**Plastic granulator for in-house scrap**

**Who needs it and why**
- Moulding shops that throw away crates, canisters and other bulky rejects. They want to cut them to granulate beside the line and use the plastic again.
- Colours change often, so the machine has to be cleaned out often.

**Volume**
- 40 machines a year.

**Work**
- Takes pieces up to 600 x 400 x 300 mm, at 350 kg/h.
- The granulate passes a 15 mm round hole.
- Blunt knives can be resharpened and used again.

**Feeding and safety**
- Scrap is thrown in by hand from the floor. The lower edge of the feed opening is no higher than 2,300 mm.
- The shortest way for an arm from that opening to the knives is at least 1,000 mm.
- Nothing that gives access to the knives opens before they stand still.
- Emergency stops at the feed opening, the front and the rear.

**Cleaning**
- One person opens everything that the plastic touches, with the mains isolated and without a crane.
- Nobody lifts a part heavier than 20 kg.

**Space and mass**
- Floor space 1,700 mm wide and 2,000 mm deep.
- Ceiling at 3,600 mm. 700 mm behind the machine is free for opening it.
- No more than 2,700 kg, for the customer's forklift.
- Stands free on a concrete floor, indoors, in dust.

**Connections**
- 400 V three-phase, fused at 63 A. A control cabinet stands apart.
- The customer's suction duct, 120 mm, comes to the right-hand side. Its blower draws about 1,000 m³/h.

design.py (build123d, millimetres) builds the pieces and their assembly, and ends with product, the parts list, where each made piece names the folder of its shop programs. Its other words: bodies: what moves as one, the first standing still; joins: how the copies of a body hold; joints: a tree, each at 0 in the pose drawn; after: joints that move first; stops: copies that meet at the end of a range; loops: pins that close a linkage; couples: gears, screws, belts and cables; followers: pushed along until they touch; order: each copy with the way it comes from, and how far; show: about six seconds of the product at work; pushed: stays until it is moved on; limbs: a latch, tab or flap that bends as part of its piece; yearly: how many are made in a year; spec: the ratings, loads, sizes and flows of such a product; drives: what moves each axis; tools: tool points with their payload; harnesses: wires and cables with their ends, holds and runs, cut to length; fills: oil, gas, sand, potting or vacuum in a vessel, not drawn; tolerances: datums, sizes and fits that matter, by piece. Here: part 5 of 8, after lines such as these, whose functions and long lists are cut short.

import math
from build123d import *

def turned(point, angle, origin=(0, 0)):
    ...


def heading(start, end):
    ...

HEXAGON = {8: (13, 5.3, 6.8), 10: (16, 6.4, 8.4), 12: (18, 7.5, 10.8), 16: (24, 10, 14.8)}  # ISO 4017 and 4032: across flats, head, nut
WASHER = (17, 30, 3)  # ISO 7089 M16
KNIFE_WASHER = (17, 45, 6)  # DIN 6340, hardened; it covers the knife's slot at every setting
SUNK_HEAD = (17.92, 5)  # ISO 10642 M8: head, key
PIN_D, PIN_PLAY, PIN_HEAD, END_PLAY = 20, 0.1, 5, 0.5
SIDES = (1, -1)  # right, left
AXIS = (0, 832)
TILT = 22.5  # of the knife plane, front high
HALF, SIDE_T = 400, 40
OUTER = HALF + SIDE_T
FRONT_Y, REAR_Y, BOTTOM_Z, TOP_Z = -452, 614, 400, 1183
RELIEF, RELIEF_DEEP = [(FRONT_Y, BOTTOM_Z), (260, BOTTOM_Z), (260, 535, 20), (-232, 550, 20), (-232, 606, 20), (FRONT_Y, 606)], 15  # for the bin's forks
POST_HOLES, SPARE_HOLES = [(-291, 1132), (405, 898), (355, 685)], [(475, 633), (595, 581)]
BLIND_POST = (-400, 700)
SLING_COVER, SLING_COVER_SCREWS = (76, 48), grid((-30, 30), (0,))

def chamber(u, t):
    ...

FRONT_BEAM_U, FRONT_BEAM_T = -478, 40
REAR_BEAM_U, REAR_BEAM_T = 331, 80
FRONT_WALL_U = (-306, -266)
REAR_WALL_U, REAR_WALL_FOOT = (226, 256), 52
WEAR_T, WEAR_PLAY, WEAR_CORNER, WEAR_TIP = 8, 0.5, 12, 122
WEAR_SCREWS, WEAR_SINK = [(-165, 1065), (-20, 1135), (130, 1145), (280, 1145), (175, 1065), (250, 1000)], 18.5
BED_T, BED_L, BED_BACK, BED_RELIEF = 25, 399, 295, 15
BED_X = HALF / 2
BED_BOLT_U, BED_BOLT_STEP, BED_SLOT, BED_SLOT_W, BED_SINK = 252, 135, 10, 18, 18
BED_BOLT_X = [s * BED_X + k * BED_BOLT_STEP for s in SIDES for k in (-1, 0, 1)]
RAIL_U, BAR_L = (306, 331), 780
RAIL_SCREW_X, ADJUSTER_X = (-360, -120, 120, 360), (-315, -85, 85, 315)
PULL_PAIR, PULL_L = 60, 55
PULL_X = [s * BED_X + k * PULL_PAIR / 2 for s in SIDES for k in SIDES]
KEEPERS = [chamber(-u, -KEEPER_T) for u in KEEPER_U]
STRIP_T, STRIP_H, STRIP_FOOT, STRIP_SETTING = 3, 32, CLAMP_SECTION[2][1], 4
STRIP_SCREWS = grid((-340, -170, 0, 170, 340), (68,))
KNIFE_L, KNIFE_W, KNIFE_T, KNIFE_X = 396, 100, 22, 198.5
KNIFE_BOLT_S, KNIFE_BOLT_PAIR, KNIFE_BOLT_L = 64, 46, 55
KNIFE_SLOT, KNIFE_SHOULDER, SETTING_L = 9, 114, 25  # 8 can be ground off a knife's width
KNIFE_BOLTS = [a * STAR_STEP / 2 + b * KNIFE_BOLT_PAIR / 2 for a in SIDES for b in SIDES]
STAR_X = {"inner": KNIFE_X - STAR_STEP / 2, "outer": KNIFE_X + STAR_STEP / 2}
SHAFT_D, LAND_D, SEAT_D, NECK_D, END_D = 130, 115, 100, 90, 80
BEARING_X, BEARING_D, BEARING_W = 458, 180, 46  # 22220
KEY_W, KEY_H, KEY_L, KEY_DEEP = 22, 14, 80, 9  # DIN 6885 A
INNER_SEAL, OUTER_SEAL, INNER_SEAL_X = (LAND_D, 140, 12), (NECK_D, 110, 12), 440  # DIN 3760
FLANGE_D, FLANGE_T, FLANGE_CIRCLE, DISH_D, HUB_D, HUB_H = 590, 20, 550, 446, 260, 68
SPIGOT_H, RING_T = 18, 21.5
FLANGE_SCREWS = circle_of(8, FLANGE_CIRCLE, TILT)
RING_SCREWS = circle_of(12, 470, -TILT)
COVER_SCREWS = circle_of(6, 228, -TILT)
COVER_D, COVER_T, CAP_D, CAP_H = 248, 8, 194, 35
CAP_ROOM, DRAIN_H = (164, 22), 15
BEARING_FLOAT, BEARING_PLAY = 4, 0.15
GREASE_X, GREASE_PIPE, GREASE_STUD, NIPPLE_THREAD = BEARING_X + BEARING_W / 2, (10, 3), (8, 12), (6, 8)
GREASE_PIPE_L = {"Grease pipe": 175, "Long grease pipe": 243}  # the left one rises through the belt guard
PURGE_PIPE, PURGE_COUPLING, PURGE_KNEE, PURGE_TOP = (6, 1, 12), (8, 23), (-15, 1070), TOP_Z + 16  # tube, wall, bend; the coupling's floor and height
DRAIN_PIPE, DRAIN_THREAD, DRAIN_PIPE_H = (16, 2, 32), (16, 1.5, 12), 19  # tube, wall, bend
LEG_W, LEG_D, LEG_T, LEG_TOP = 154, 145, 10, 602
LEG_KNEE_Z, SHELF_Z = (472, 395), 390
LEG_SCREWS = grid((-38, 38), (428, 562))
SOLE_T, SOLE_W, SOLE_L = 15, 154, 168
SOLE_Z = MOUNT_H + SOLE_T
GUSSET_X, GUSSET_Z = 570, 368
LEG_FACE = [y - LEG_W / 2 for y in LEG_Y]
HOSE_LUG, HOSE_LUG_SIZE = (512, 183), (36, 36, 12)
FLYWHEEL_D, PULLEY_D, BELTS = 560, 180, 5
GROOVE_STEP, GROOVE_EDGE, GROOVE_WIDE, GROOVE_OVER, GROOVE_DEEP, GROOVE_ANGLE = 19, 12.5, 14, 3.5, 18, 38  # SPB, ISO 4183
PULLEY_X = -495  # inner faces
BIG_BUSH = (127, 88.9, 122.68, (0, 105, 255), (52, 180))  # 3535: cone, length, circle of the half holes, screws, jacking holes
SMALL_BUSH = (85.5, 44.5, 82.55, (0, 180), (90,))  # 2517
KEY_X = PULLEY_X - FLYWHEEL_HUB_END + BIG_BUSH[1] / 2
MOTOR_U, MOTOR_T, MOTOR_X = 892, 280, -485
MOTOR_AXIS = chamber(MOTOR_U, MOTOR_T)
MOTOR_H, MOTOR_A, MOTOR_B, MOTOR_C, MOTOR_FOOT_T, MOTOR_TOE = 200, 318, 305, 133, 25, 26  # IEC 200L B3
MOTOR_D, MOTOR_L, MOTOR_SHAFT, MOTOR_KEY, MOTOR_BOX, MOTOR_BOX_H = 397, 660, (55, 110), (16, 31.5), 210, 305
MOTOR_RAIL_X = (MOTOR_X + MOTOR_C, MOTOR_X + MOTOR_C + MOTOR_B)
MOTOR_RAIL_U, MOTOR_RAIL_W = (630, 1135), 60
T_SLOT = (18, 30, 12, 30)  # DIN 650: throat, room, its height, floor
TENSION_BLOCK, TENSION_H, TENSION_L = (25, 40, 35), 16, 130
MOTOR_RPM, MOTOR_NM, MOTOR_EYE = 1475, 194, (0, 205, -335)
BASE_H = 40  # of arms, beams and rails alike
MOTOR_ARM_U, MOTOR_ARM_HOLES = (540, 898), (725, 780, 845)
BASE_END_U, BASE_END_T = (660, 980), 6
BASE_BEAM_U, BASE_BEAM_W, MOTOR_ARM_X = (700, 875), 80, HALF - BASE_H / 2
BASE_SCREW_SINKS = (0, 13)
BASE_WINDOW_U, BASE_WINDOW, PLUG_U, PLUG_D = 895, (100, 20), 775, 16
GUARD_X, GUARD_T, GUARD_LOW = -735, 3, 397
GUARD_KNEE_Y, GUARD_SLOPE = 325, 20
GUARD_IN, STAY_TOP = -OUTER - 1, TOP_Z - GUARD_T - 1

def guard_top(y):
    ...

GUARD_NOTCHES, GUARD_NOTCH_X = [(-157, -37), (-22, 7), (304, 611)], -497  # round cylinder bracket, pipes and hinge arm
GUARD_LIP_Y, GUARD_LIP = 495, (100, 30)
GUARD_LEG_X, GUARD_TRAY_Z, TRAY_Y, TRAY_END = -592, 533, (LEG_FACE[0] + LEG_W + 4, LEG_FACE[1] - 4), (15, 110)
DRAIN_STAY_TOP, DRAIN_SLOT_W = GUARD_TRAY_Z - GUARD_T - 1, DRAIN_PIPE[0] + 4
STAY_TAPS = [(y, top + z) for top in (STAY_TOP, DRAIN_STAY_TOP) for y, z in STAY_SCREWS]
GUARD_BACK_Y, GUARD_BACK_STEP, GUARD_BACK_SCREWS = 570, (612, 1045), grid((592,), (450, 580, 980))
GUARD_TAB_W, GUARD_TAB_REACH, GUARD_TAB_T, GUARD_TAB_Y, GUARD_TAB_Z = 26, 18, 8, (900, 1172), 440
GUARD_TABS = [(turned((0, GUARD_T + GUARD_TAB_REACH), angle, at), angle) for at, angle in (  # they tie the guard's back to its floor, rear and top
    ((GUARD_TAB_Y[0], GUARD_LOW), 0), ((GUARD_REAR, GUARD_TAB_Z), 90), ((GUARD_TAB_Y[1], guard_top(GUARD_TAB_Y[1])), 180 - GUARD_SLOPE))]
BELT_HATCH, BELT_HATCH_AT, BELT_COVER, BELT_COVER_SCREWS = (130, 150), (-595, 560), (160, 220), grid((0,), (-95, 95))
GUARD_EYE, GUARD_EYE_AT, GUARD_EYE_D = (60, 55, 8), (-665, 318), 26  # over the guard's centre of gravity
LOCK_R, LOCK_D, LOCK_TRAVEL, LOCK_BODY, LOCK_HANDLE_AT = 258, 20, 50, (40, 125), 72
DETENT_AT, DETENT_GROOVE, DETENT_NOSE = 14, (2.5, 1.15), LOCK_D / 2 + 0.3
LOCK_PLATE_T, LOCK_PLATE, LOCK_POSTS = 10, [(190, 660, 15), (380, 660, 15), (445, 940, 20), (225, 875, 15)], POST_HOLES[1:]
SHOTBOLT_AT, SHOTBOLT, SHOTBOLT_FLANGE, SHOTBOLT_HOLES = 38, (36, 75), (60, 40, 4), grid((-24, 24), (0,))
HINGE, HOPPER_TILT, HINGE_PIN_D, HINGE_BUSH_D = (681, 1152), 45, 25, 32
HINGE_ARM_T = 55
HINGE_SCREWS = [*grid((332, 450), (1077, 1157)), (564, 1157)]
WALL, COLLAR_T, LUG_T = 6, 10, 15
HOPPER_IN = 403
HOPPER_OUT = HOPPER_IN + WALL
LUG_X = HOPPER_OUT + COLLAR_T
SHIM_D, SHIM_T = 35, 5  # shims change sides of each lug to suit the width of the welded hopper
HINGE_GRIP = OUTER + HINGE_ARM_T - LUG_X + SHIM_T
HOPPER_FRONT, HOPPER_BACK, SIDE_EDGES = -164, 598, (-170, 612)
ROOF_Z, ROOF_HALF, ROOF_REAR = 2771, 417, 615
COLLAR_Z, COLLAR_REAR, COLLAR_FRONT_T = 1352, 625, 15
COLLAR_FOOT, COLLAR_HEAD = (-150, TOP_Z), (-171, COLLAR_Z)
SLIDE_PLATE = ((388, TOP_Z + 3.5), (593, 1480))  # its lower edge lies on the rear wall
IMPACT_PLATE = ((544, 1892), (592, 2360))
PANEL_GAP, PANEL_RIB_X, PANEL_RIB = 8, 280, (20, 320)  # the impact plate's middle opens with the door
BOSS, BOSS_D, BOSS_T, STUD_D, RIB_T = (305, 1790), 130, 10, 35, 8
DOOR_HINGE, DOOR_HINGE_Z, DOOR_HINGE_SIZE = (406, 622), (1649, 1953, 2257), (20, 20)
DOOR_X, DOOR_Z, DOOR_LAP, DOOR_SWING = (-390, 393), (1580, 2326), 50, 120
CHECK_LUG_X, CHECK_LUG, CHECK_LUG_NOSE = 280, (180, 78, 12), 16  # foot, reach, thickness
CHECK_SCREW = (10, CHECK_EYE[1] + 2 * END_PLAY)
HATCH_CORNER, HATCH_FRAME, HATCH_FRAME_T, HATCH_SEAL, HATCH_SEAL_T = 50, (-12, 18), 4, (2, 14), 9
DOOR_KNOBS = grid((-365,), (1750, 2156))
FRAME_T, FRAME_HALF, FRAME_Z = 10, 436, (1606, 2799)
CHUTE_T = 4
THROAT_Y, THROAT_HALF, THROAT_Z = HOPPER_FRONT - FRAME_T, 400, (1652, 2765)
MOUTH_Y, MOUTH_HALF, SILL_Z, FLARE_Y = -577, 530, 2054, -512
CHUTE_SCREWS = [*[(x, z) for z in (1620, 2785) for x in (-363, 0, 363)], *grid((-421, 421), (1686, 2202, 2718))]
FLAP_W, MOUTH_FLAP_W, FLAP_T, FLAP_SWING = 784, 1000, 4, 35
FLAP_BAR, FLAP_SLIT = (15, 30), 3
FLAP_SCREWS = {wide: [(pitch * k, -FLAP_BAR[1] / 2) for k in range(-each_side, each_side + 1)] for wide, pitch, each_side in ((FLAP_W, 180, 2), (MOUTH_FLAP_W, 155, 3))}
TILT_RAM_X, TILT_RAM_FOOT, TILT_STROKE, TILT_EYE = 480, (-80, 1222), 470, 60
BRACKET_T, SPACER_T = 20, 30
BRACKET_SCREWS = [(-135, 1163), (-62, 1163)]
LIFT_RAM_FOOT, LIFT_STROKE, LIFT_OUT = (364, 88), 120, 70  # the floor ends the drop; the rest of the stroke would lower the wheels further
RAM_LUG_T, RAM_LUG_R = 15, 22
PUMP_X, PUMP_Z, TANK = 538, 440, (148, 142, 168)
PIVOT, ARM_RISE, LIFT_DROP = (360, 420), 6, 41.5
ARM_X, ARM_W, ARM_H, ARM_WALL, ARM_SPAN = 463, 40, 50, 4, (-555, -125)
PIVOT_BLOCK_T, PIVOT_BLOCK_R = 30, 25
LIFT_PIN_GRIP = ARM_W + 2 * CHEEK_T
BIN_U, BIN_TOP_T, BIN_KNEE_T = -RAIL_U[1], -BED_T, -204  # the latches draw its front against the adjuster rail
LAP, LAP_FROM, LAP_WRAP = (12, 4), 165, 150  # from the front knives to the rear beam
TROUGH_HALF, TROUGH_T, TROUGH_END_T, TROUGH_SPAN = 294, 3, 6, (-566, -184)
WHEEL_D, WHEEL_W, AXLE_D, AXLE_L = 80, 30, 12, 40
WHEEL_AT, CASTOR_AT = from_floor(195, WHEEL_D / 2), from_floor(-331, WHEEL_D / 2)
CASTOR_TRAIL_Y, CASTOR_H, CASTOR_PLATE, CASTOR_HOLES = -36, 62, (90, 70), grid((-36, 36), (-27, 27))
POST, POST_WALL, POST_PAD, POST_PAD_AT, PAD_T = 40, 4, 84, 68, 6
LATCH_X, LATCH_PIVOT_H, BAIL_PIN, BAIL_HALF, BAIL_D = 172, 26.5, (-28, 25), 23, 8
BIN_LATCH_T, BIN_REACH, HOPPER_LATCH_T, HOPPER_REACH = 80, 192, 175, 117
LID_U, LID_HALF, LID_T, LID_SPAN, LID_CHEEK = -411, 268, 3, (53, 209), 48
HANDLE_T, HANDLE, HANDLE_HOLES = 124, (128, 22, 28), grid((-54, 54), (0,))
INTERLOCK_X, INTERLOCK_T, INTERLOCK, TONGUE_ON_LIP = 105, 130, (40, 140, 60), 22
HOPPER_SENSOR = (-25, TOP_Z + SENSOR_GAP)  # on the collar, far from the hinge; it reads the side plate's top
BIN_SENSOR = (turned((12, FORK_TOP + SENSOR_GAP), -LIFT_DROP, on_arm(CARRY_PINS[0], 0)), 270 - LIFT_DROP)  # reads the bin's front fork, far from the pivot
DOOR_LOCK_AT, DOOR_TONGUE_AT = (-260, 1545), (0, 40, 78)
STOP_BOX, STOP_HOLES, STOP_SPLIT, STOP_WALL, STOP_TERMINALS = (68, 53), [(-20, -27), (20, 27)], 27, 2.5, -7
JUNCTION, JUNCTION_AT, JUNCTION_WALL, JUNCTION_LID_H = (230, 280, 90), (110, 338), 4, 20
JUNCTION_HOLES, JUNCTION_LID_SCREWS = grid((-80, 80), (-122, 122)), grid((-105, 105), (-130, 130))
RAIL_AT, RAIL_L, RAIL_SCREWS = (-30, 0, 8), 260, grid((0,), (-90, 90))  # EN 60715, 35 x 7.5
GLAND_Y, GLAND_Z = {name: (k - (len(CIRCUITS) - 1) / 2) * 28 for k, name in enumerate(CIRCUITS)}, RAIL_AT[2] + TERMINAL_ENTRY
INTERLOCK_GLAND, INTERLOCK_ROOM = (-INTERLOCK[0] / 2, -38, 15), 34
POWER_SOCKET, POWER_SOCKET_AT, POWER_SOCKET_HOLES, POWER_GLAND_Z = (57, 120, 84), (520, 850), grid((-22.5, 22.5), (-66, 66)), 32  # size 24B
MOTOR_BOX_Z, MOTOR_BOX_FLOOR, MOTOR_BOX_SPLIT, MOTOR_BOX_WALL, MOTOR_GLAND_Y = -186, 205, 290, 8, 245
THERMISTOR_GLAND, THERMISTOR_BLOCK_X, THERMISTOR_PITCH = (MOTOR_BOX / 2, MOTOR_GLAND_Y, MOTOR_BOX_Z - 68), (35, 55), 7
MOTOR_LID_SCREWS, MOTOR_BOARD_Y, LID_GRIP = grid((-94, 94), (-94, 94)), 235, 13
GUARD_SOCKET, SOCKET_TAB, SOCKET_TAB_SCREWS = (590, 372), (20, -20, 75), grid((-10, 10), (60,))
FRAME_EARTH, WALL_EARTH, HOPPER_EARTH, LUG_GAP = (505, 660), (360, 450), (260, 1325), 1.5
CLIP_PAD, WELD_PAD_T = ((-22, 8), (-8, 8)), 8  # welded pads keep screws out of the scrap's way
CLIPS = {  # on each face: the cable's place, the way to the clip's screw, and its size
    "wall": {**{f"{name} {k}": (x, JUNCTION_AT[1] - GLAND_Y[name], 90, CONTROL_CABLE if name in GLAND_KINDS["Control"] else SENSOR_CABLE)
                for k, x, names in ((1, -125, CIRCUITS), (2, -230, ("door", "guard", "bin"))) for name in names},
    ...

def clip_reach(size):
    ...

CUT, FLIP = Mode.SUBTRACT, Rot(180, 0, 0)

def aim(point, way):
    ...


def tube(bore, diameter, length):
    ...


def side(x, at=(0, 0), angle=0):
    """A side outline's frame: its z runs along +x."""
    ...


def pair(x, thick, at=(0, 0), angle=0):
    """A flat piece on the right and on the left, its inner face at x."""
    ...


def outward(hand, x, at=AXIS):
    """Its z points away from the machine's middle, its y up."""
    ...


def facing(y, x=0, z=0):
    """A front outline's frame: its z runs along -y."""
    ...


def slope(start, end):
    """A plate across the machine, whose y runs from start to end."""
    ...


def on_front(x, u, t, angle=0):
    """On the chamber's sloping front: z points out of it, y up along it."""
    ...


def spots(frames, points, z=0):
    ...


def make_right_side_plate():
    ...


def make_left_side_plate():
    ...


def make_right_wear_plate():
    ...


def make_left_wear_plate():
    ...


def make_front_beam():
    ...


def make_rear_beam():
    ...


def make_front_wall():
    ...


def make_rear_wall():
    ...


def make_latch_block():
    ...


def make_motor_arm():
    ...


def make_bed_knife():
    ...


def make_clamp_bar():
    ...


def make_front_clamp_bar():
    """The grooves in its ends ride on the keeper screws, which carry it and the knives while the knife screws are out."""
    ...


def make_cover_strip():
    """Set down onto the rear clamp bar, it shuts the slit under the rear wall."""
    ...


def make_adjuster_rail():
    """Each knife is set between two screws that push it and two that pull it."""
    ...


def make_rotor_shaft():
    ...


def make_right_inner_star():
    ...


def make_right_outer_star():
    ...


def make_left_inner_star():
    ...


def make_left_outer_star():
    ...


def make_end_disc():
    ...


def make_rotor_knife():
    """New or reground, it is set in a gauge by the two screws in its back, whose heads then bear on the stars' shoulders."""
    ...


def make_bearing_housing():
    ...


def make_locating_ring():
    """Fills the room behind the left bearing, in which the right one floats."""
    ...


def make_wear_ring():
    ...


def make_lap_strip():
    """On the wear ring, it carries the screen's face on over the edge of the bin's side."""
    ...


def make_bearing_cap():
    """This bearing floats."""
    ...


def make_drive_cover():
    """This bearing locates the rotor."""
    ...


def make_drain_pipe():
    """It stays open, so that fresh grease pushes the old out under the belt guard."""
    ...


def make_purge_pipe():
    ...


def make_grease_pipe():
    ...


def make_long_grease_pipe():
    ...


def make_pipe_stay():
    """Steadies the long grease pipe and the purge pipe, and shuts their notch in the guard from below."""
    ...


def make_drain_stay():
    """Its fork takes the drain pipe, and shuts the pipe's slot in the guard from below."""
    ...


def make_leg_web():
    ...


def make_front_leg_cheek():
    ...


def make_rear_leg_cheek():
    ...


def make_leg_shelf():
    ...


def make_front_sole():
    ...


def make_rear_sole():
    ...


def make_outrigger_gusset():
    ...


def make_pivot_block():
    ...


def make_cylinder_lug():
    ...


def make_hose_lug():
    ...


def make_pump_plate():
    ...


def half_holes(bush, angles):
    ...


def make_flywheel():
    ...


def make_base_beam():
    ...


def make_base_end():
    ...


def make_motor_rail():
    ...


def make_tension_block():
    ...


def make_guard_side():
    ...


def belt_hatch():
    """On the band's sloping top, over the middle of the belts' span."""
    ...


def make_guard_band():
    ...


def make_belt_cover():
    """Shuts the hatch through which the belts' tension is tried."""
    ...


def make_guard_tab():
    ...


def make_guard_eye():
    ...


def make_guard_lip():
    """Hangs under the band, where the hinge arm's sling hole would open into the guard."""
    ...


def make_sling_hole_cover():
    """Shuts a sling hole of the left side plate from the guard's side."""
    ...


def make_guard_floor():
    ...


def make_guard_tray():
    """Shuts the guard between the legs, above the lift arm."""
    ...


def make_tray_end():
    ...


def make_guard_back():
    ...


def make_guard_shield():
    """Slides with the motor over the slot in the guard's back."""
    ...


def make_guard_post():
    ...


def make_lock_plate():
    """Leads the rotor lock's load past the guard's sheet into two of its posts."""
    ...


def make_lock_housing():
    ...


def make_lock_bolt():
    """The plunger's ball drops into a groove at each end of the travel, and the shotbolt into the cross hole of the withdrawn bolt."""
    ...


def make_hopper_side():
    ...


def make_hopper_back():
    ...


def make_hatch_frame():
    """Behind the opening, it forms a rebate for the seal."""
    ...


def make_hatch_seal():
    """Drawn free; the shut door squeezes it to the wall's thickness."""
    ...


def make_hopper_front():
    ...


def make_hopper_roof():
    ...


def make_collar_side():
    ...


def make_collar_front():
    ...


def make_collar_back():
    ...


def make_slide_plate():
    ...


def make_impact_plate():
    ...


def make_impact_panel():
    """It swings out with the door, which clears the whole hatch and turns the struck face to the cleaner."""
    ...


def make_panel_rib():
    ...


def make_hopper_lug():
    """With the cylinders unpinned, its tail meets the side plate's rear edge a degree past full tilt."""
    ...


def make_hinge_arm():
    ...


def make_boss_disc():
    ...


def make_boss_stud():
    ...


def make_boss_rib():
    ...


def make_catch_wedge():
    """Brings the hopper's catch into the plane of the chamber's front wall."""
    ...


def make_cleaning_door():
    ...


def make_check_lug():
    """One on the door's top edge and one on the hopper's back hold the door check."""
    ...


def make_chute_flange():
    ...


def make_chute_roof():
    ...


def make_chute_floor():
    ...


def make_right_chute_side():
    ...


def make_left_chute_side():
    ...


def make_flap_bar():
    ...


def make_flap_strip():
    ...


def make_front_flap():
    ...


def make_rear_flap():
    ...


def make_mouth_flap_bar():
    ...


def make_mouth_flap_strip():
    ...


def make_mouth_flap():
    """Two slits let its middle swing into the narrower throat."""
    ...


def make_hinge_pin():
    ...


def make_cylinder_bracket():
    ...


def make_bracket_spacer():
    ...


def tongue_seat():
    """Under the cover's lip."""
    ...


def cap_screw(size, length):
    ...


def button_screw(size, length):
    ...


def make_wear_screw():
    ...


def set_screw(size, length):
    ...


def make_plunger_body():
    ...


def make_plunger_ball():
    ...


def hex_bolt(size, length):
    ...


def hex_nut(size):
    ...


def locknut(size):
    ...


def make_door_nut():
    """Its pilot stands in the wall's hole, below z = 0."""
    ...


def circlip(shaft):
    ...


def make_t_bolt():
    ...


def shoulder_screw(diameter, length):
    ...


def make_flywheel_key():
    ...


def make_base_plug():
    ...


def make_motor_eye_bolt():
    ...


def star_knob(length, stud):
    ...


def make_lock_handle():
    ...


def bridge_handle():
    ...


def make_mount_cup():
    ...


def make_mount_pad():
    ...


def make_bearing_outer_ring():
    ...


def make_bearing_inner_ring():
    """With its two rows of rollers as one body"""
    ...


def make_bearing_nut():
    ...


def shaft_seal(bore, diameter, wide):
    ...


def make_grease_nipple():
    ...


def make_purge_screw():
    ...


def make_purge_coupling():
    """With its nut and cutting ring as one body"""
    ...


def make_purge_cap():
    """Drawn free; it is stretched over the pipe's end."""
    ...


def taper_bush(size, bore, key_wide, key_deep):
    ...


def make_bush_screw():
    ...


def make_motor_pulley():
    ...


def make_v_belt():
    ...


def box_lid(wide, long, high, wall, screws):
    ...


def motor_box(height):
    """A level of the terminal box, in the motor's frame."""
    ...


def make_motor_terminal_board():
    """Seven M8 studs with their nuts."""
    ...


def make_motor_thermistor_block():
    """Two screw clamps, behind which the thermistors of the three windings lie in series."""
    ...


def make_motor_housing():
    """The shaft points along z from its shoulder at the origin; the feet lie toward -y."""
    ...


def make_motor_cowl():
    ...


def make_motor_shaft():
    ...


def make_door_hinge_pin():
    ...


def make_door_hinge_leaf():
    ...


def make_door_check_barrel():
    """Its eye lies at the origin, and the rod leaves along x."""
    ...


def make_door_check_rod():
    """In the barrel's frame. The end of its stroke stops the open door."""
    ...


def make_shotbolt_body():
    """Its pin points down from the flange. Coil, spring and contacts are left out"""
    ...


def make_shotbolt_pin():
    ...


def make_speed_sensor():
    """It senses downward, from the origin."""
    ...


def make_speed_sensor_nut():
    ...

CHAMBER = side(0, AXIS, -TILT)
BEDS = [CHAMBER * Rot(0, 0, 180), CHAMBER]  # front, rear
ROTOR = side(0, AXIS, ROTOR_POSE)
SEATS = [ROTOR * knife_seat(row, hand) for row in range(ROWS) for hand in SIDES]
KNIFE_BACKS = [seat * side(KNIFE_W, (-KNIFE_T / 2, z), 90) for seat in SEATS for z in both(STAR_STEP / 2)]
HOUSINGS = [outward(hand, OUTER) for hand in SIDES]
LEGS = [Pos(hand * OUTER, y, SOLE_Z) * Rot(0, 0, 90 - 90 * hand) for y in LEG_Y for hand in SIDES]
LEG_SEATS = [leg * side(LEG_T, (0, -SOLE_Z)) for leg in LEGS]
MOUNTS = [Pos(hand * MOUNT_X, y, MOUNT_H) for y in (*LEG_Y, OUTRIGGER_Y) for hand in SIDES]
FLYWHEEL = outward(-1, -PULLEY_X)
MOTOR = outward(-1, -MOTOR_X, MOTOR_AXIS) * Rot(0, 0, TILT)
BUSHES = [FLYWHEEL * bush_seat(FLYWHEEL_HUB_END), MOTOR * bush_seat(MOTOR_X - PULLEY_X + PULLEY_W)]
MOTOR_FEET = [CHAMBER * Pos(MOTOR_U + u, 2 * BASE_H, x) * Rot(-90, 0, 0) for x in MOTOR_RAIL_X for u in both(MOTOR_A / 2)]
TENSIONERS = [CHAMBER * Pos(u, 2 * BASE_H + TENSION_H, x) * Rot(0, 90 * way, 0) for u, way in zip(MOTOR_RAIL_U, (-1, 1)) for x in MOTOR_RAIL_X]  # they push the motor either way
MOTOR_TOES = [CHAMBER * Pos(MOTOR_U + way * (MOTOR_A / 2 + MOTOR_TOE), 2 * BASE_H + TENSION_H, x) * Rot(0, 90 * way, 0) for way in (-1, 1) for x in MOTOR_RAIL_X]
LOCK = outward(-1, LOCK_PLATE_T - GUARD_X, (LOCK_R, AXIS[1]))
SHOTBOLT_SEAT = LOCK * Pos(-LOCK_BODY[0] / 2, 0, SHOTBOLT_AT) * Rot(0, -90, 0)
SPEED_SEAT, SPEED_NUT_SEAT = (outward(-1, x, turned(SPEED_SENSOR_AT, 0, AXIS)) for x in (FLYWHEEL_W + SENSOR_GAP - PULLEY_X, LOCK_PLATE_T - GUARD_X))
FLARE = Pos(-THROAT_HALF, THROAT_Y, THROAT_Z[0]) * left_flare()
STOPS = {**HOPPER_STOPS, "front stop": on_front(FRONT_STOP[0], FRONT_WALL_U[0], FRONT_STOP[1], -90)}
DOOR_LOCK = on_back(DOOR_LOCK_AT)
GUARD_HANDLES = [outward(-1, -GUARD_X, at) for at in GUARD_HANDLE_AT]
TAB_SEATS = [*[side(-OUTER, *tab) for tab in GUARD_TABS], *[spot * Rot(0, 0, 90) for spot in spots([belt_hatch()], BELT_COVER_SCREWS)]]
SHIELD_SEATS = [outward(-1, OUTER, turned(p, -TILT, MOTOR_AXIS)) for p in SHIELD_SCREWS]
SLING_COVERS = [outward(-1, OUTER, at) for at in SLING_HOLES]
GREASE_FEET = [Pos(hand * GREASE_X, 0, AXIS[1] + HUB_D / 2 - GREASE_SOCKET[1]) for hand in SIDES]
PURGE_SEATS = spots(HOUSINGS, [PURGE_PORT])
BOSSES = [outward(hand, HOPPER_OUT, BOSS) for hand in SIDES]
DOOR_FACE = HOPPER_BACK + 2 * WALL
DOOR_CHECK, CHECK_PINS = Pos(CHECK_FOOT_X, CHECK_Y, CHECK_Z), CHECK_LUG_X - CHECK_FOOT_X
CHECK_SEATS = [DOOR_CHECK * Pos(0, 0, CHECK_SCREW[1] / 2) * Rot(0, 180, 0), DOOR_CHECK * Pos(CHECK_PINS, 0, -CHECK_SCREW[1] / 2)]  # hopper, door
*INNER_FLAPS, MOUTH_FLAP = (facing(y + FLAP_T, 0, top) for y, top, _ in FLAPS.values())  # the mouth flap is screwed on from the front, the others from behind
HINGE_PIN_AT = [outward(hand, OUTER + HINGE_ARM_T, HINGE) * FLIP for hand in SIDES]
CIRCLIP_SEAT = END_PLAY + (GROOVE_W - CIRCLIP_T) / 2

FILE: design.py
CASTOR = Pos(0, *turned((CASTOR_TRAIL_Y, CASTOR_H), -LIFT_DROP, CASTOR_AT)) * Rot(-LIFT_DROP, 0, 0) * Rot(0, 0, 90)
AXLE_X = TROUGH_HALF + TROUGH_END_T - AXLE_L
WHEELS = [side(hand * (AXLE_X + TROUGH_HALF) / 2, WHEEL_AT) for hand in SIDES]
LATCHES = [*[on_front(hand * LATCH_X, BIN_U, BIN_LATCH_T, -90) for hand in SIDES], on_front(0, FRONT_WALL_U[0], HOPPER_LATCH_T, 90)]
CATCHES = [latch * Pos(reach, 0, 0) for latch, reach in zip(LATCHES, (BIN_REACH, BIN_REACH, HOPPER_REACH))]
GUARD_LOCK = on_front(INTERLOCK_X, FRONT_WALL_U[0], INTERLOCK_T)
LID = on_front(0, LID_U, LID_SPAN[0])
TONGUE, DOOR_TONGUE = LID * tongue_seat() * Pos(0, 0, -PAD_T), DOOR_LOCK * Pos(*DOOR_TONGUE_AT)
JUNCTION_SEAT = on_front(JUNCTION_AT[0], REAR_WALL_U[1], JUNCTION_AT[1]) * FLIP
TERMINAL_RAIL = JUNCTION_SEAT * Pos(*RAIL_AT)
CONTROL_SEAT, POWER_SEAT = JUNCTION_SEAT * side(JUNCTION[0] / 2, (0, GLAND_Z)), side(-HALF, POWER_SOCKET_AT)
GUARD_SOCKET_SEAT = outward(-1, HALF, GUARD_SOCKET)
PLUNGER = LOCK * aim((0, -DETENT_NOSE, DETENT_AT), (0, 1, 0))
GLANDS = {
    **{name: JUNCTION_SEAT * aim((-JUNCTION[0] / 2, y, GLAND_Z), (-1, 0, 0)) for name, y in GLAND_Y.items()},
    **{name: lock * aim(INTERLOCK_GLAND, (-1, 0, 0)) for name, lock in (("switch", GUARD_LOCK), ("door switch", DOOR_LOCK))},
    **{name: stop * aim((0, -STOP_BOX[0] / 2, STOP_SPLIT / 2), (0, -1, 0)) for name, stop in STOPS.items()},
    "motor": MOTOR * aim((MOTOR_BOX / 2, MOTOR_GLAND_Y, MOTOR_BOX_Z), (1, 0, 0)), "thermistor": MOTOR * aim(THERMISTOR_GLAND, (1, 0, 0)),
    **{name: POWER_SEAT * aim((0, hand * POWER_SOCKET[1] / 2, POWER_GLAND_Z), (0, hand, 0)) for name, hand in zip(("power", "earth"), SIDES)},
}
FACES = {  # each with the turn that brings z out of it
    "inner": (side(-HALF), Pos()), "outer": (side(-OUTER), FLIP), "wall": (on_front(0, REAR_WALL_U[1], 0), FLIP), "beam": (CHAMBER * facing(FRONT_BEAM_T), FLIP),
    "guard": (side(GUARD_X), FLIP), "floor": (Pos(0, 0, GUARD_LOW), FLIP), "relief": (side(-HALF - RELIEF_DEEP), Pos()),
    "flank": (side(-HOPPER_OUT - WELD_PAD_T), FLIP), "flare": (FLARE * Pos(0, 0, WELD_PAD_T), Pos()),
    "right": (side(OUTER), Pos()), "top": (Pos(0, 0, TOP_Z), Pos()), "front": (on_front(0, FRONT_WALL_U[0], 0), Pos()),
    "hopper": (facing(HOPPER_BACK + WALL), FLIP), "collar": (facing(HOPPER_BACK + WALL + COLLAR_T), FLIP),
}


def on_face(face, at, angle=0):
    return FACES[face][0] * Pos(*at) * Rot(0, 0, angle) * FACES[face][1]


CLIP_SEATS = {name: (on_face(face, at, angle), size, face) for face, clips in CLIPS.items() for name, (*at, angle, size) in clips.items()}
CLIP_SCREWS = {screw: {name: seat * Pos(clip_reach(size), 0) for name, (seat, size, face) in CLIP_SEATS.items() if (face in ("guard", "floor")) == in_sheet}
               for screw, in_sheet in (("Clip screw", False), ("Guard clip screw", True))}
EARTHS = [on_face("inner", FRAME_EARTH, 90), on_face("wall", WALL_EARTH, 180), on_face("collar", HOPPER_EARTH, -90)]  # the wire leaves along x
CLIP_PADS = [CLIP_SCREWS["Clip screw"][name] * Pos(0, 0, -WELD_PAD_T) for face in ("flank", "flare") for name in CLIPS[face]]
SENSORS = [outward(-1, LUG_X + WELD_PAD_T, HOPPER_SENSOR) * Rot(0, 0, -90), on_face("relief", *BIN_SENSOR)]


def at_each(places, piece):
    return [place * piece for place in places]


def clips_of(size):
    return [seat for seat, fits, _ in CLIP_SEATS.values() if fits == size]


if __name__ == "__main__":
    nut_m16 = hex_nut(16)
    assembly = Compound(children=[
        side(HALF, AXIS) * make_right_side_plate(),  # Right side plate-1
        side(-OUTER, AXIS) * make_left_side_plate(),  # Left side plate-1
        side(HALF, AXIS) * make_right_wear_plate(),  # Right wear plate-1
        side(-HALF - WEAR_T, AXIS) * make_left_wear_plate(),  # Left wear plate-1
        *at_each([outward(hand, HALF + (WEAR_SINK - SUNK_HEAD[0]) / 2, at) * FLIP for hand in SIDES for at in WEAR_SCREWS], make_wear_screw()),  # Wear plate screw
        BEDS[0] * make_front_beam(),  # Front beam-1
        BEDS[1] * make_rear_beam(),  # Rear beam-1
        CHAMBER * Pos(FRONT_WALL_U[0], FRONT_BEAM_T) * make_front_wall(),  # Front wall-1
        CHAMBER * Pos(REAR_WALL_U[0], REAR_WALL_FOOT) * make_rear_wall(),  # Rear wall-1
        *at_each([latch * Pos(0, 0, BIN_U - FRONT_WALL_U[0]) for latch in LATCHES[:2]], make_latch_block()),  # Latch block
        *at_each([CHAMBER * Pos(MOTOR_ARM_U[0], -BASE_H / 2, hand * MOTOR_ARM_X) for hand in SIDES], make_motor_arm()),  # Motor arm
        *at_each([bed * Pos(BED_BOLT_U, 0, hand * BED_X) for bed in BEDS for hand in SIDES], make_bed_knife()),  # Bed knife
        BEDS[0] * Pos(BED_BOLT_U, BED_T) * make_front_clamp_bar(),  # Front clamp bar-1
        *at_each([outward(hand, HALF, at) * FLIP for hand in SIDES for at in KEEPERS], cap_screw(6, 10)),  # Keeper screw
        BEDS[1] * Pos(BED_BOLT_U, BED_T) * make_clamp_bar(),  # Clamp bar-1
        on_front(0, REAR_WALL_U[1] + STRIP_T, STRIP_FOOT) * make_cover_strip(),  # Cover strip-1
        *at_each([on_front(x, REAR_WALL_U[1] + STRIP_T, t) * FLIP for x, t in STRIP_SCREWS], cap_screw(6, 12)),  # Strip screw
        *at_each([bed * Pos(RAIL_U[0], 0) for bed in BEDS], make_adjuster_rail()),  # Adjuster rail
        *at_each([BEDS[0] * aim((BED_BOLT_U, BED_SINK - FRONT_BEAM_T, x), (0, -1, 0)) for x in BED_BOLT_X], cap_screw(16, 70)),  # Bed knife screw
        *at_each([BEDS[1] * aim((BED_BOLT_U, BED_SINK - REAR_BEAM_T, x), (0, -1, 0)) for x in BED_BOLT_X], cap_screw(16, 110)),  # Rear bed knife screw
        *at_each([bed * aim((sum(RAIL_U) / 2, BED_T - 11, x), (0, 1, 0)) for bed in BEDS for x in RAIL_SCREW_X], cap_screw(10, 30)),  # Rail screw
        *at_each([bed * Pos(BED_BACK + 55, BED_T / 2, x) * Rot(0, 90, 0) for bed in BEDS for x in ADJUSTER_X], hex_bolt(12, 55)),  # Adjusting screw
        *at_each([bed * Pos(RAIL_U[1], BED_T / 2, x) * Rot(0, 90, 0) for bed in BEDS for x in ADJUSTER_X], hex_nut(12)),  # Adjuster locknut
        *at_each([bed * Pos(RAIL_U[1], BED_T / 2, x) * Rot(0, 90, 0) for bed in BEDS for x in PULL_X], cap_screw(10, PULL_L)),  # Pull screw

        ROTOR * make_rotor_shaft(),  # Rotor shaft-1
        ROTOR * Pos(0, 0, STAR_X["inner"]) * make_right_inner_star(),  # Right inner star-1
        ROTOR * Pos(0, 0, STAR_X["outer"]) * make_right_outer_star(),  # Right outer star-1
        ROTOR * Pos(0, 0, -STAR_X["inner"]) * make_left_inner_star(),  # Left inner star-1
        ROTOR * Pos(0, 0, -STAR_X["outer"]) * make_left_outer_star(),  # Left outer star-1
        *at_each([outward(hand, HALF) for hand in SIDES], make_end_disc()),  # End disc
        *at_each(SEATS, make_rotor_knife()),  # Rotor knife
        *at_each(spots(KNIFE_BACKS, [(0, 0)], KNIFE_SHOULDER - KNIFE_W - HEXAGON[8][1]), hex_bolt(8, SETTING_L)),  # Setting screw
        *at_each(KNIFE_BACKS, hex_nut(8)),  # Setting locknut
        *at_each([seat * facing(-KNIFE_T, KNIFE_BOLT_S, z) for seat in SEATS for z in KNIFE_BOLTS], tube(*KNIFE_WASHER)),  # Knife washer
        *at_each([seat * facing(-KNIFE_T - KNIFE_WASHER[2], KNIFE_BOLT_S, z) for seat in SEATS for z in KNIFE_BOLTS], hex_bolt(16, KNIFE_BOLT_L)),  # Knife bolt
        *at_each(HOUSINGS, make_bearing_housing()),  # Bearing housing
        *at_each([housing * Pos(0, 0, -SPIGOT_H - RING_T) for housing in HOUSINGS], make_wear_ring()),  # Wear ring
        *at_each(pair(OUTER - SPIGOT_H - RING_T - LAP[0], LAP[0], AXIS, LAP_FROM), make_lap_strip()),  # Lap strip
        *at_each(spots(HOUSINGS, RING_SCREWS), cap_screw(8, 30)),  # Ring screw
        *at_each(spots(HOUSINGS, FLANGE_SCREWS, FLANGE_T - 6), cap_screw(12, 30)),  # Flange screw
        PURGE_SEATS[0] * make_purge_screw(),  # Purge screw-1
        PURGE_SEATS[1] * make_purge_coupling(),  # Purge coupling-1
        Pos(PURGE_SEATS[1].position) * make_purge_pipe(),  # Purge pipe-1
        Pos(-GREASE_X, PURGE_KNEE[0], PURGE_TOP) * make_purge_cap(),  # Purge cap-1
        *at_each([outward(hand, INNER_SEAL_X) for hand in SIDES], shaft_seal(*INNER_SEAL)),  # Inner shaft seal
        outward(-1, BEARING_X - BEARING_FLOAT) * make_locating_ring(),  # Locating ring-1
        *at_each([outward(hand, BEARING_X) for hand in SIDES], make_bearing_outer_ring()),  # Bearing outer ring
        *at_each([outward(hand, BEARING_X) for hand in SIDES], make_bearing_inner_ring()),  # Bearing inner ring
        *at_each([outward(hand, BEARING_X + BEARING_W) for hand in SIDES], make_bearing_nut()),  # Bearing nut
        HOUSINGS[0] * Pos(0, 0, HUB_H) * make_bearing_cap(),  # Bearing cap-1
        HOUSINGS[1] * Pos(0, 0, HUB_H) * make_drive_cover(),  # Drive cover-1
        HOUSINGS[1] * Pos(0, 0, HUB_H + CAP_H) * FLIP * shaft_seal(*OUTER_SEAL),  # Outer shaft seal-1
        *at_each(spots(HOUSINGS, COVER_SCREWS, HUB_H + COVER_T), cap_screw(8, 20)),  # Cover screw
        HOUSINGS[0] * facing(-CAP_D / 2, 0, HUB_H + DRAIN_H) * set_screw(8, 10),  # Grease drain screw-1
        Pos(-OUTER - HUB_H - DRAIN_PIPE_H, 0, AXIS[1] - CAP_D / 2) * make_drain_pipe(),  # Drain pipe-1
        GREASE_FEET[0] * make_grease_pipe(),  # Grease pipe-1
        GREASE_FEET[1] * make_long_grease_pipe(),  # Long grease pipe-1
        *at_each([foot * Pos(0, 0, length) for foot, length in zip(GREASE_FEET, GREASE_PIPE_L.values())], make_grease_nipple()),  # Grease nipple
        facing(0, -OUTER, STAY_TOP) * make_pipe_stay(),  # Pipe stay-1
        facing(0, -OUTER, DRAIN_STAY_TOP) * make_drain_stay(),  # Drain stay-1
        *at_each([outward(-1, OUTER + GUARD_T, at) for at in STAY_TAPS], cap_screw(5, 10)),  # Stay screw

        *at_each([leg * side(0) for leg in LEGS], make_leg_web()),  # Leg web
        *at_each([leg * facing(y) for leg in LEGS[:2] for y in (LEG_T - LEG_W / 2, LEG_W / 2)], make_front_leg_cheek()),  # Front leg cheek
        *at_each([leg * facing(y) for leg in LEGS[2:] for y in (LEG_T - LEG_W / 2, LEG_W / 2)], make_rear_leg_cheek()),  # Rear leg cheek
        *at_each([leg * Pos(LEG_T, 0, SHELF_Z - SOLE_Z) for leg in LEGS], make_leg_shelf()),  # Leg shelf
        *at_each(MOUNTS[:2], make_front_sole()),  # Front sole
        *at_each(MOUNTS[2:4], make_rear_sole()),  # Rear sole
        *at_each(pair(GUSSET_X, LEG_T, (LEG_FACE[1] + LEG_W, SOLE_Z)), make_outrigger_gusset()),  # Outrigger gusset
        *at_each(pair(ARM_X - ARM_W / 2 + END_PLAY, PIVOT_BLOCK_T, PIVOT), make_pivot_block()),  # Pivot block
        *at_each([side(ARM_X + x, LIFT_RAM_FOOT) for x in (-LIFT_PIN_GRIP / 2, LIFT_PIN_GRIP / 2 - RAM_LUG_T)], make_cylinder_lug()),  # Cylinder lug
        Pos(HOSE_LUG[0], LEG_FACE[1], HOSE_LUG[1]) * make_hose_lug(),  # Hose lug-1
        facing(LEG_FACE[0], PUMP_X, PUMP_Z) * make_pump_plate(),  # Pump plate-1
        *at_each(spots(LEG_SEATS, LEG_SCREWS), tube(*WASHER)),  # Leg washer
        *at_each(spots(LEG_SEATS, LEG_SCREWS, WASHER[2]), hex_bolt(16, 35)),  # Leg screw
        *at_each(MOUNTS, make_mount_cup()),  # Mount cup
        *at_each(MOUNTS, make_mount_pad()),  # Mount pad
        *at_each([mount * Pos(0, 0, SOLE_T) for mount in MOUNTS], nut_m16),  # Mount nut

        ROTOR * Pos(END_D / 2 - KEY_DEEP, 0, KEY_X) * Rot(0, 90, 0) * make_flywheel_key(),  # Flywheel key-1
        FLYWHEEL * make_flywheel(),  # Flywheel-1
        BUSHES[0] * taper_bush(BIG_BUSH, END_D, KEY_W, KEY_H - KEY_DEEP + 0.4),  # Flywheel taper bush-1
        *at_each([CHAMBER * Pos(u, BASE_H / 2) for u in BASE_BEAM_U], make_base_beam()),  # Base beam
        *at_each(pair(HALF - BASE_END_T - 1, BASE_END_T, chamber(PLUG_U, BASE_H / 2), -TILT), make_base_end()),  # Base end
        CHAMBER * Pos(PLUG_U, BASE_H / 2, HALF - 1) * make_base_plug(),  # Base plug-1
        *at_each([CHAMBER * facing(sink - BASE_H, u, hand * MOTOR_ARM_X) for u, sink in zip(BASE_BEAM_U, BASE_SCREW_SINKS) for hand in SIDES], cap_screw(12, 60)),  # Base screw
        *at_each([CHAMBER * Pos(MOTOR_RAIL_U[0], 2 * BASE_H, x) for x in MOTOR_RAIL_X], make_motor_rail()),  # Motor rail
        *at_each(spots(TENSIONERS, [(0, -TENSION_H)], -TENSION_BLOCK[0]), make_tension_block()),  # Tension block
        *at_each(spots(MOTOR_TOES, [(0, 0)], TENSION_L), hex_bolt(16, TENSION_L)),  # Tension screw
        *at_each(TENSIONERS, nut_m16),  # Tension locknut
        *at_each([foot * Pos(0, 0, T_SLOT[2] - T_SLOT[3]) for foot in MOTOR_FEET], make_t_bolt()),  # T-slot bolt
        *at_each([foot * Pos(0, 0, MOTOR_FOOT_T) for foot in MOTOR_FEET], tube(*WASHER)),  # Motor washer
        *at_each([foot * Pos(0, 0, MOTOR_FOOT_T + WASHER[2]) for foot in MOTOR_FEET], nut_m16),  # Motor nut
        MOTOR * make_motor_housing(),  # Motor housing-1
        MOTOR * make_motor_cowl(),  # Motor cowl-1
        MOTOR * make_motor_shaft(),  # Motor shaft-1
        MOTOR * make_motor_terminal_board(),  # Motor terminal board-1
        MOTOR * make_motor_thermistor_block(),  # Motor thermistor block-1
        MOTOR * aim(MOTOR_EYE, (0, 1, 0)) * make_motor_eye_bolt(),  # Motor eye bolt-1
        MOTOR * motor_box(MOTOR_BOX_SPLIT) * box_lid(MOTOR_BOX, MOTOR_BOX, MOTOR_BOX_H - MOTOR_BOX_SPLIT, MOTOR_BOX_WALL, MOTOR_LID_SCREWS),  # Motor terminal lid-1

        *at_each([*spots([MOTOR * motor_box(MOTOR_BOX_SPLIT)], MOTOR_LID_SCREWS, LID_GRIP),
                  *spots([JUNCTION_SEAT], JUNCTION_LID_SCREWS, JUNCTION[2] + LID_GRIP)], cap_screw(6, 25)),  # Lid screw
        MOTOR * Pos(0, 0, MOTOR_X - PULLEY_X) * make_motor_pulley(),  # Motor pulley-1
        BUSHES[1] * taper_bush(SMALL_BUSH, MOTOR_SHAFT[0], MOTOR_KEY[0], MOTOR_KEY[1] - MOTOR_SHAFT[0] / 2 + 0.3),  # Motor taper bush-1
        *at_each([spot for seat, bush in zip(BUSHES, (BIG_BUSH, SMALL_BUSH)) for spot in spots([seat], half_holes(bush, bush[3]))], make_bush_screw()),  # Bush screw
        *at_each([side(PULLEY_X - GROOVE_EDGE - k * GROOVE_STEP, AXIS, heading(AXIS, MOTOR_AXIS)) for k in range(BELTS)], make_v_belt()),  # V-belt

        side(GUARD_X, AXIS) * make_guard_side(),  # Guard side-1
        side(GUARD_X + GUARD_T, AXIS) * make_guard_band(),  # Guard band-1
        side(GUARD_NOTCH_X - GUARD_T, (GUARD_LIP_Y, guard_top(GUARD_LIP_Y)), -GUARD_SLOPE) * Pos(0, -GUARD_T) * make_guard_lip(),  # Guard lip-1
        facing(GUARD_EYE_AT[1], GUARD_EYE_AT[0], TOP_Z) * make_guard_eye(),  # Guard eye-1
        belt_hatch() * make_belt_cover(),  # Belt cover-1
        *at_each(spots(TAB_SEATS, [(0, 0)], -GUARD_T - GUARD_TAB_T), make_guard_tab()),  # Guard tab
        *at_each(TAB_SEATS[:len(GUARD_TABS)], cap_screw(8, 12)),  # Guard tab screw
        *at_each(spots([belt_hatch()], BELT_COVER_SCREWS, GUARD_T), cap_screw(8, 16)),  # Belt cover screw
        *at_each(GUARD_HANDLES, bridge_handle()),  # Guard handle
        *at_each(spots([handle * FLIP for handle in GUARD_HANDLES], HANDLE_HOLES, GUARD_T), button_screw(6, 12)),  # Guard handle screw
        Pos(GUARD_X + GUARD_T, 0, GUARD_LOW) * make_guard_floor(),  # Guard floor-1
        facing(TRAY_Y[1], GUARD_LEG_X, GUARD_LOW) * make_guard_tray(),  # Guard tray-1
        *at_each([facing(y, GUARD_LEG_X + GUARD_T, GUARD_LOW) for y in (TRAY_Y[0] + GUARD_T, TRAY_Y[1])], make_tray_end()),  # Tray end
        side(-OUTER - GUARD_T, MOTOR_AXIS) * make_guard_back(),  # Guard back-1
        side(-OUTER - 2 * GUARD_T, MOTOR_AXIS, -TILT) * make_guard_shield(),  # Guard shield-1
        *at_each(spots(SHIELD_SEATS, [(0, 0)], 2 * GUARD_T), cap_screw(5, 14)),  # Shield screw
        *at_each([seat * FLIP for seat in SHIELD_SEATS], locknut(5)),  # Shield nut
        *at_each(SLING_COVERS, make_sling_hole_cover()),  # Sling hole cover
        *at_each(spots(SLING_COVERS, SLING_COVER_SCREWS, GUARD_T), cap_screw(5, 10)),  # Sling cover screw
        *at_each([outward(-1, OUTER + GUARD_T, at) for at in GUARD_BACK_SCREWS], cap_screw(8, 16)),  # Guard back screw
        *at_each([outward(-1, OUTER, at) for at in (*POST_HOLES, BLIND_POST)], make_guard_post()),  # Guard post
        *at_each([outward(-1, -GUARD_X, at) for at in (POST_HOLES[0], BLIND_POST)], cap_screw(10, 20)),  # Guard screw
        side(GUARD_X - LOCK_PLATE_T, AXIS) * make_lock_plate(),  # Lock plate-1
        *at_each([outward(-1, LOCK_PLATE_T - GUARD_X, at) for at in LOCK_POSTS], cap_screw(10, 30)),  # Lock plate screw
        LOCK * make_lock_housing(),  # Lock housing-1
        LOCK * make_lock_bolt(),  # Lock bolt-1
        LOCK * aim((0, LOCK_D / 2 - 2, LOCK_HANDLE_AT), (0, 1, 0)) * make_lock_handle(),  # Lock handle-1
        PLUNGER * make_plunger_body(),  # Plunger body-1
        PLUNGER * make_plunger_ball(),  # Plunger ball-1
        SHOTBOLT_SEAT * make_shotbolt_body(),  # Shotbolt body-1
        SHOTBOLT_SEAT * make_shotbolt_pin(),  # Shotbolt pin-1
        *at_each(spots([SHOTBOLT_SEAT], SHOTBOLT_HOLES, SHOTBOLT_FLANGE[2]), cap_screw(4, 12)),  # Shotbolt screw
        SPEED_SEAT * make_speed_sensor(),  # Speed sensor-1
        SPEED_NUT_SEAT * make_speed_sensor_nut(),  # Speed sensor nut-1

        *at_each(pair(HOPPER_IN, WALL, (0, TOP_Z)), make_hopper_side()),  # Hopper side
        facing(HOPPER_BACK + WALL, 0, TOP_Z) * make_hopper_back(),  # Hopper back-1
        facing(HOPPER_FRONT + FRAME_T, 0, THROAT_Z[0]) * make_hopper_front(),  # Hopper front-1
        Pos(0, 0, ROOF_Z) * make_hopper_roof(),  # Hopper roof-1
        *at_each(pair(HOPPER_OUT, COLLAR_T, (0, TOP_Z)), make_collar_side()),  # Collar side
        slope(COLLAR_FOOT, COLLAR_HEAD) * Pos(0, 0, -COLLAR_FRONT_T) * make_collar_front(),  # Collar front-1
        facing(HOPPER_BACK + WALL + COLLAR_T, 0, TOP_Z) * make_collar_back(),  # Collar back-1
        slope(*SLIDE_PLATE) * Pos(0, 0, -WALL) * make_slide_plate(),  # Slide plate-1
        slope(*IMPACT_PLATE) * Pos(0, 0, -WALL) * make_impact_plate(),  # Impact plate-1
        *at_each(pair(LUG_X, LUG_T, HINGE), make_hopper_lug()),  # Hopper lug
        *at_each(pair(LUG_X, LUG_T, HINGE), tube(HINGE_PIN_D, HINGE_BUSH_D, LUG_T)),  # Hinge bush
        *at_each([*pair(OUTER - SHIM_T, SHIM_T, HINGE), *pair(LUG_X - SHIM_T - END_PLAY / 2, SHIM_T, HINGE)], tube(HINGE_PIN_D, SHIM_D, SHIM_T)),  # Hinge shims
        *at_each(pair(OUTER, HINGE_ARM_T, HINGE), make_hinge_arm()),  # Hinge arm
        *at_each([outward(hand, OUTER + HINGE_ARM_T, at) for hand in SIDES for at in HINGE_SCREWS], tube(*WASHER)),  # Hinge arm washer
        *at_each([outward(hand, OUTER + HINGE_ARM_T + WASHER[2], at) for hand in SIDES for at in HINGE_SCREWS], hex_bolt(16, 80)),  # Hinge arm screw
        *at_each(HINGE_PIN_AT, make_hinge_pin()),  # Hinge pin
        *at_each([pin * Pos(0, 0, HINGE_GRIP + CIRCLIP_SEAT) for pin in HINGE_PIN_AT], circlip(HINGE_PIN_D)),  # Hinge circlip
        *at_each(BOSSES, make_boss_disc()),  # Boss disc
        *at_each(BOSSES, make_boss_stud()),  # Boss stud
        *at_each([boss * Rot(0, 0, 90 * k) * facing(RIB_T / 2, STUD_D / 2, BOSS_T) for boss in BOSSES for k in range(4)], make_boss_rib()),  # Boss rib
        CATCHES[2] * make_catch_wedge(),  # Catch wedge-1
        facing(DOOR_FACE, 0, DOOR_Z[0]) * make_cleaning_door(),  # Cleaning door-1
        facing(HOPPER_BACK, 0, TOP_Z) * make_hatch_frame(),  # Hatch frame-1
        facing(HOPPER_BACK + HATCH_SEAL_T, 0, TOP_Z) * make_hatch_seal(),  # Hatch seal-1
        *at_each([Pos(*DOOR_HINGE, z) for z in DOOR_HINGE_Z], make_door_hinge_pin()),  # Door hinge pin
        *at_each([Pos(*DOOR_HINGE, z) for z in DOOR_HINGE_Z], make_door_hinge_leaf()),  # Door hinge leaf
        slope(*IMPACT_PLATE) * Pos(0, 0, -WALL) * make_impact_panel(),  # Impact panel-1
        *at_each(pair(PANEL_RIB_X, RIB_T, IMPACT_PLATE[0]), make_panel_rib()),  # Panel rib
        *at_each(spots(CHECK_SEATS, [(0, 0)], -CHECK_LUG[2]), make_check_lug()),  # Check lug
        DOOR_CHECK * make_door_check_barrel(),  # Door check barrel-1
        DOOR_CHECK * make_door_check_rod(),  # Door check rod-1
        *at_each(CHECK_SEATS, shoulder_screw(*CHECK_SCREW)),  # Door check screw
        *at_each([facing(DOOR_FACE, *at) * FLIP for at in DOOR_KNOBS], star_knob(36, 20)),  # Door knob
        *at_each([facing(HOPPER_BACK, *at) for at in DOOR_KNOBS], make_door_nut()),  # Door nut

        facing(HOPPER_FRONT, 0, THROAT_Z[0]) * make_chute_flange(),  # Chute flange-1
        Pos(0, THROAT_Y, THROAT_Z[1]) * make_chute_roof(),  # Chute roof-1
        slope((THROAT_Y, THROAT_Z[0]), (MOUTH_Y, SILL_Z)) * make_chute_floor(),  # Chute floor-1
        Pos(THROAT_HALF, THROAT_Y, THROAT_Z[0]) * make_right_chute_side(),  # Right chute side-1
        Pos(-THROAT_HALF, THROAT_Y, THROAT_Z[0]) * make_left_chute_side(),  # Left chute side-1
        *at_each(spots([facing(THROAT_Y)], CHUTE_SCREWS), button_screw(8, 20)),  # Chute screw
        *at_each([flap * Pos(0, 0, FLAP_T) for flap in INNER_FLAPS], make_flap_bar()),  # Flap bar
        MOUTH_FLAP * Pos(0, 0, -FLAP_BAR[0]) * make_mouth_flap_bar(),  # Mouth flap bar-1
        INNER_FLAPS[0] * make_front_flap(),  # Front flap-1
        INNER_FLAPS[1] * make_rear_flap(),  # Rear flap-1
        MOUTH_FLAP * make_mouth_flap(),  # Mouth flap-1
        *at_each([flap * Pos(0, 0, -CHUTE_T) for flap in INNER_FLAPS], make_flap_strip()),  # Flap strip
        MOUTH_FLAP * Pos(0, 0, FLAP_T) * make_mouth_flap_strip(),  # Mouth flap strip-1
        *at_each([*[spot * FLIP for spot in spots(INNER_FLAPS, FLAP_SCREWS[FLAP_W], -CHUTE_T)],
                  *spots([MOUTH_FLAP], FLAP_SCREWS[MOUTH_FLAP_W], FLAP_T + CHUTE_T)], button_screw(8, 20)),  # Flap screw

        *at_each(pair(OUTER, SPACER_T, TILT_RAM_FOOT), make_bracket_spacer()),  # Bracket spacer
        *at_each(pair(OUTER + SPACER_T, BRACKET_T, TILT_RAM_FOOT), make_cylinder_bracket()),  # Cylinder bracket
        *at_each([outward(hand, OUTER + SPACER_T + BRACKET_T, at) for hand in SIDES for at in BRACKET_SCREWS], cap_screw(16, 70)),  # Bracket screw
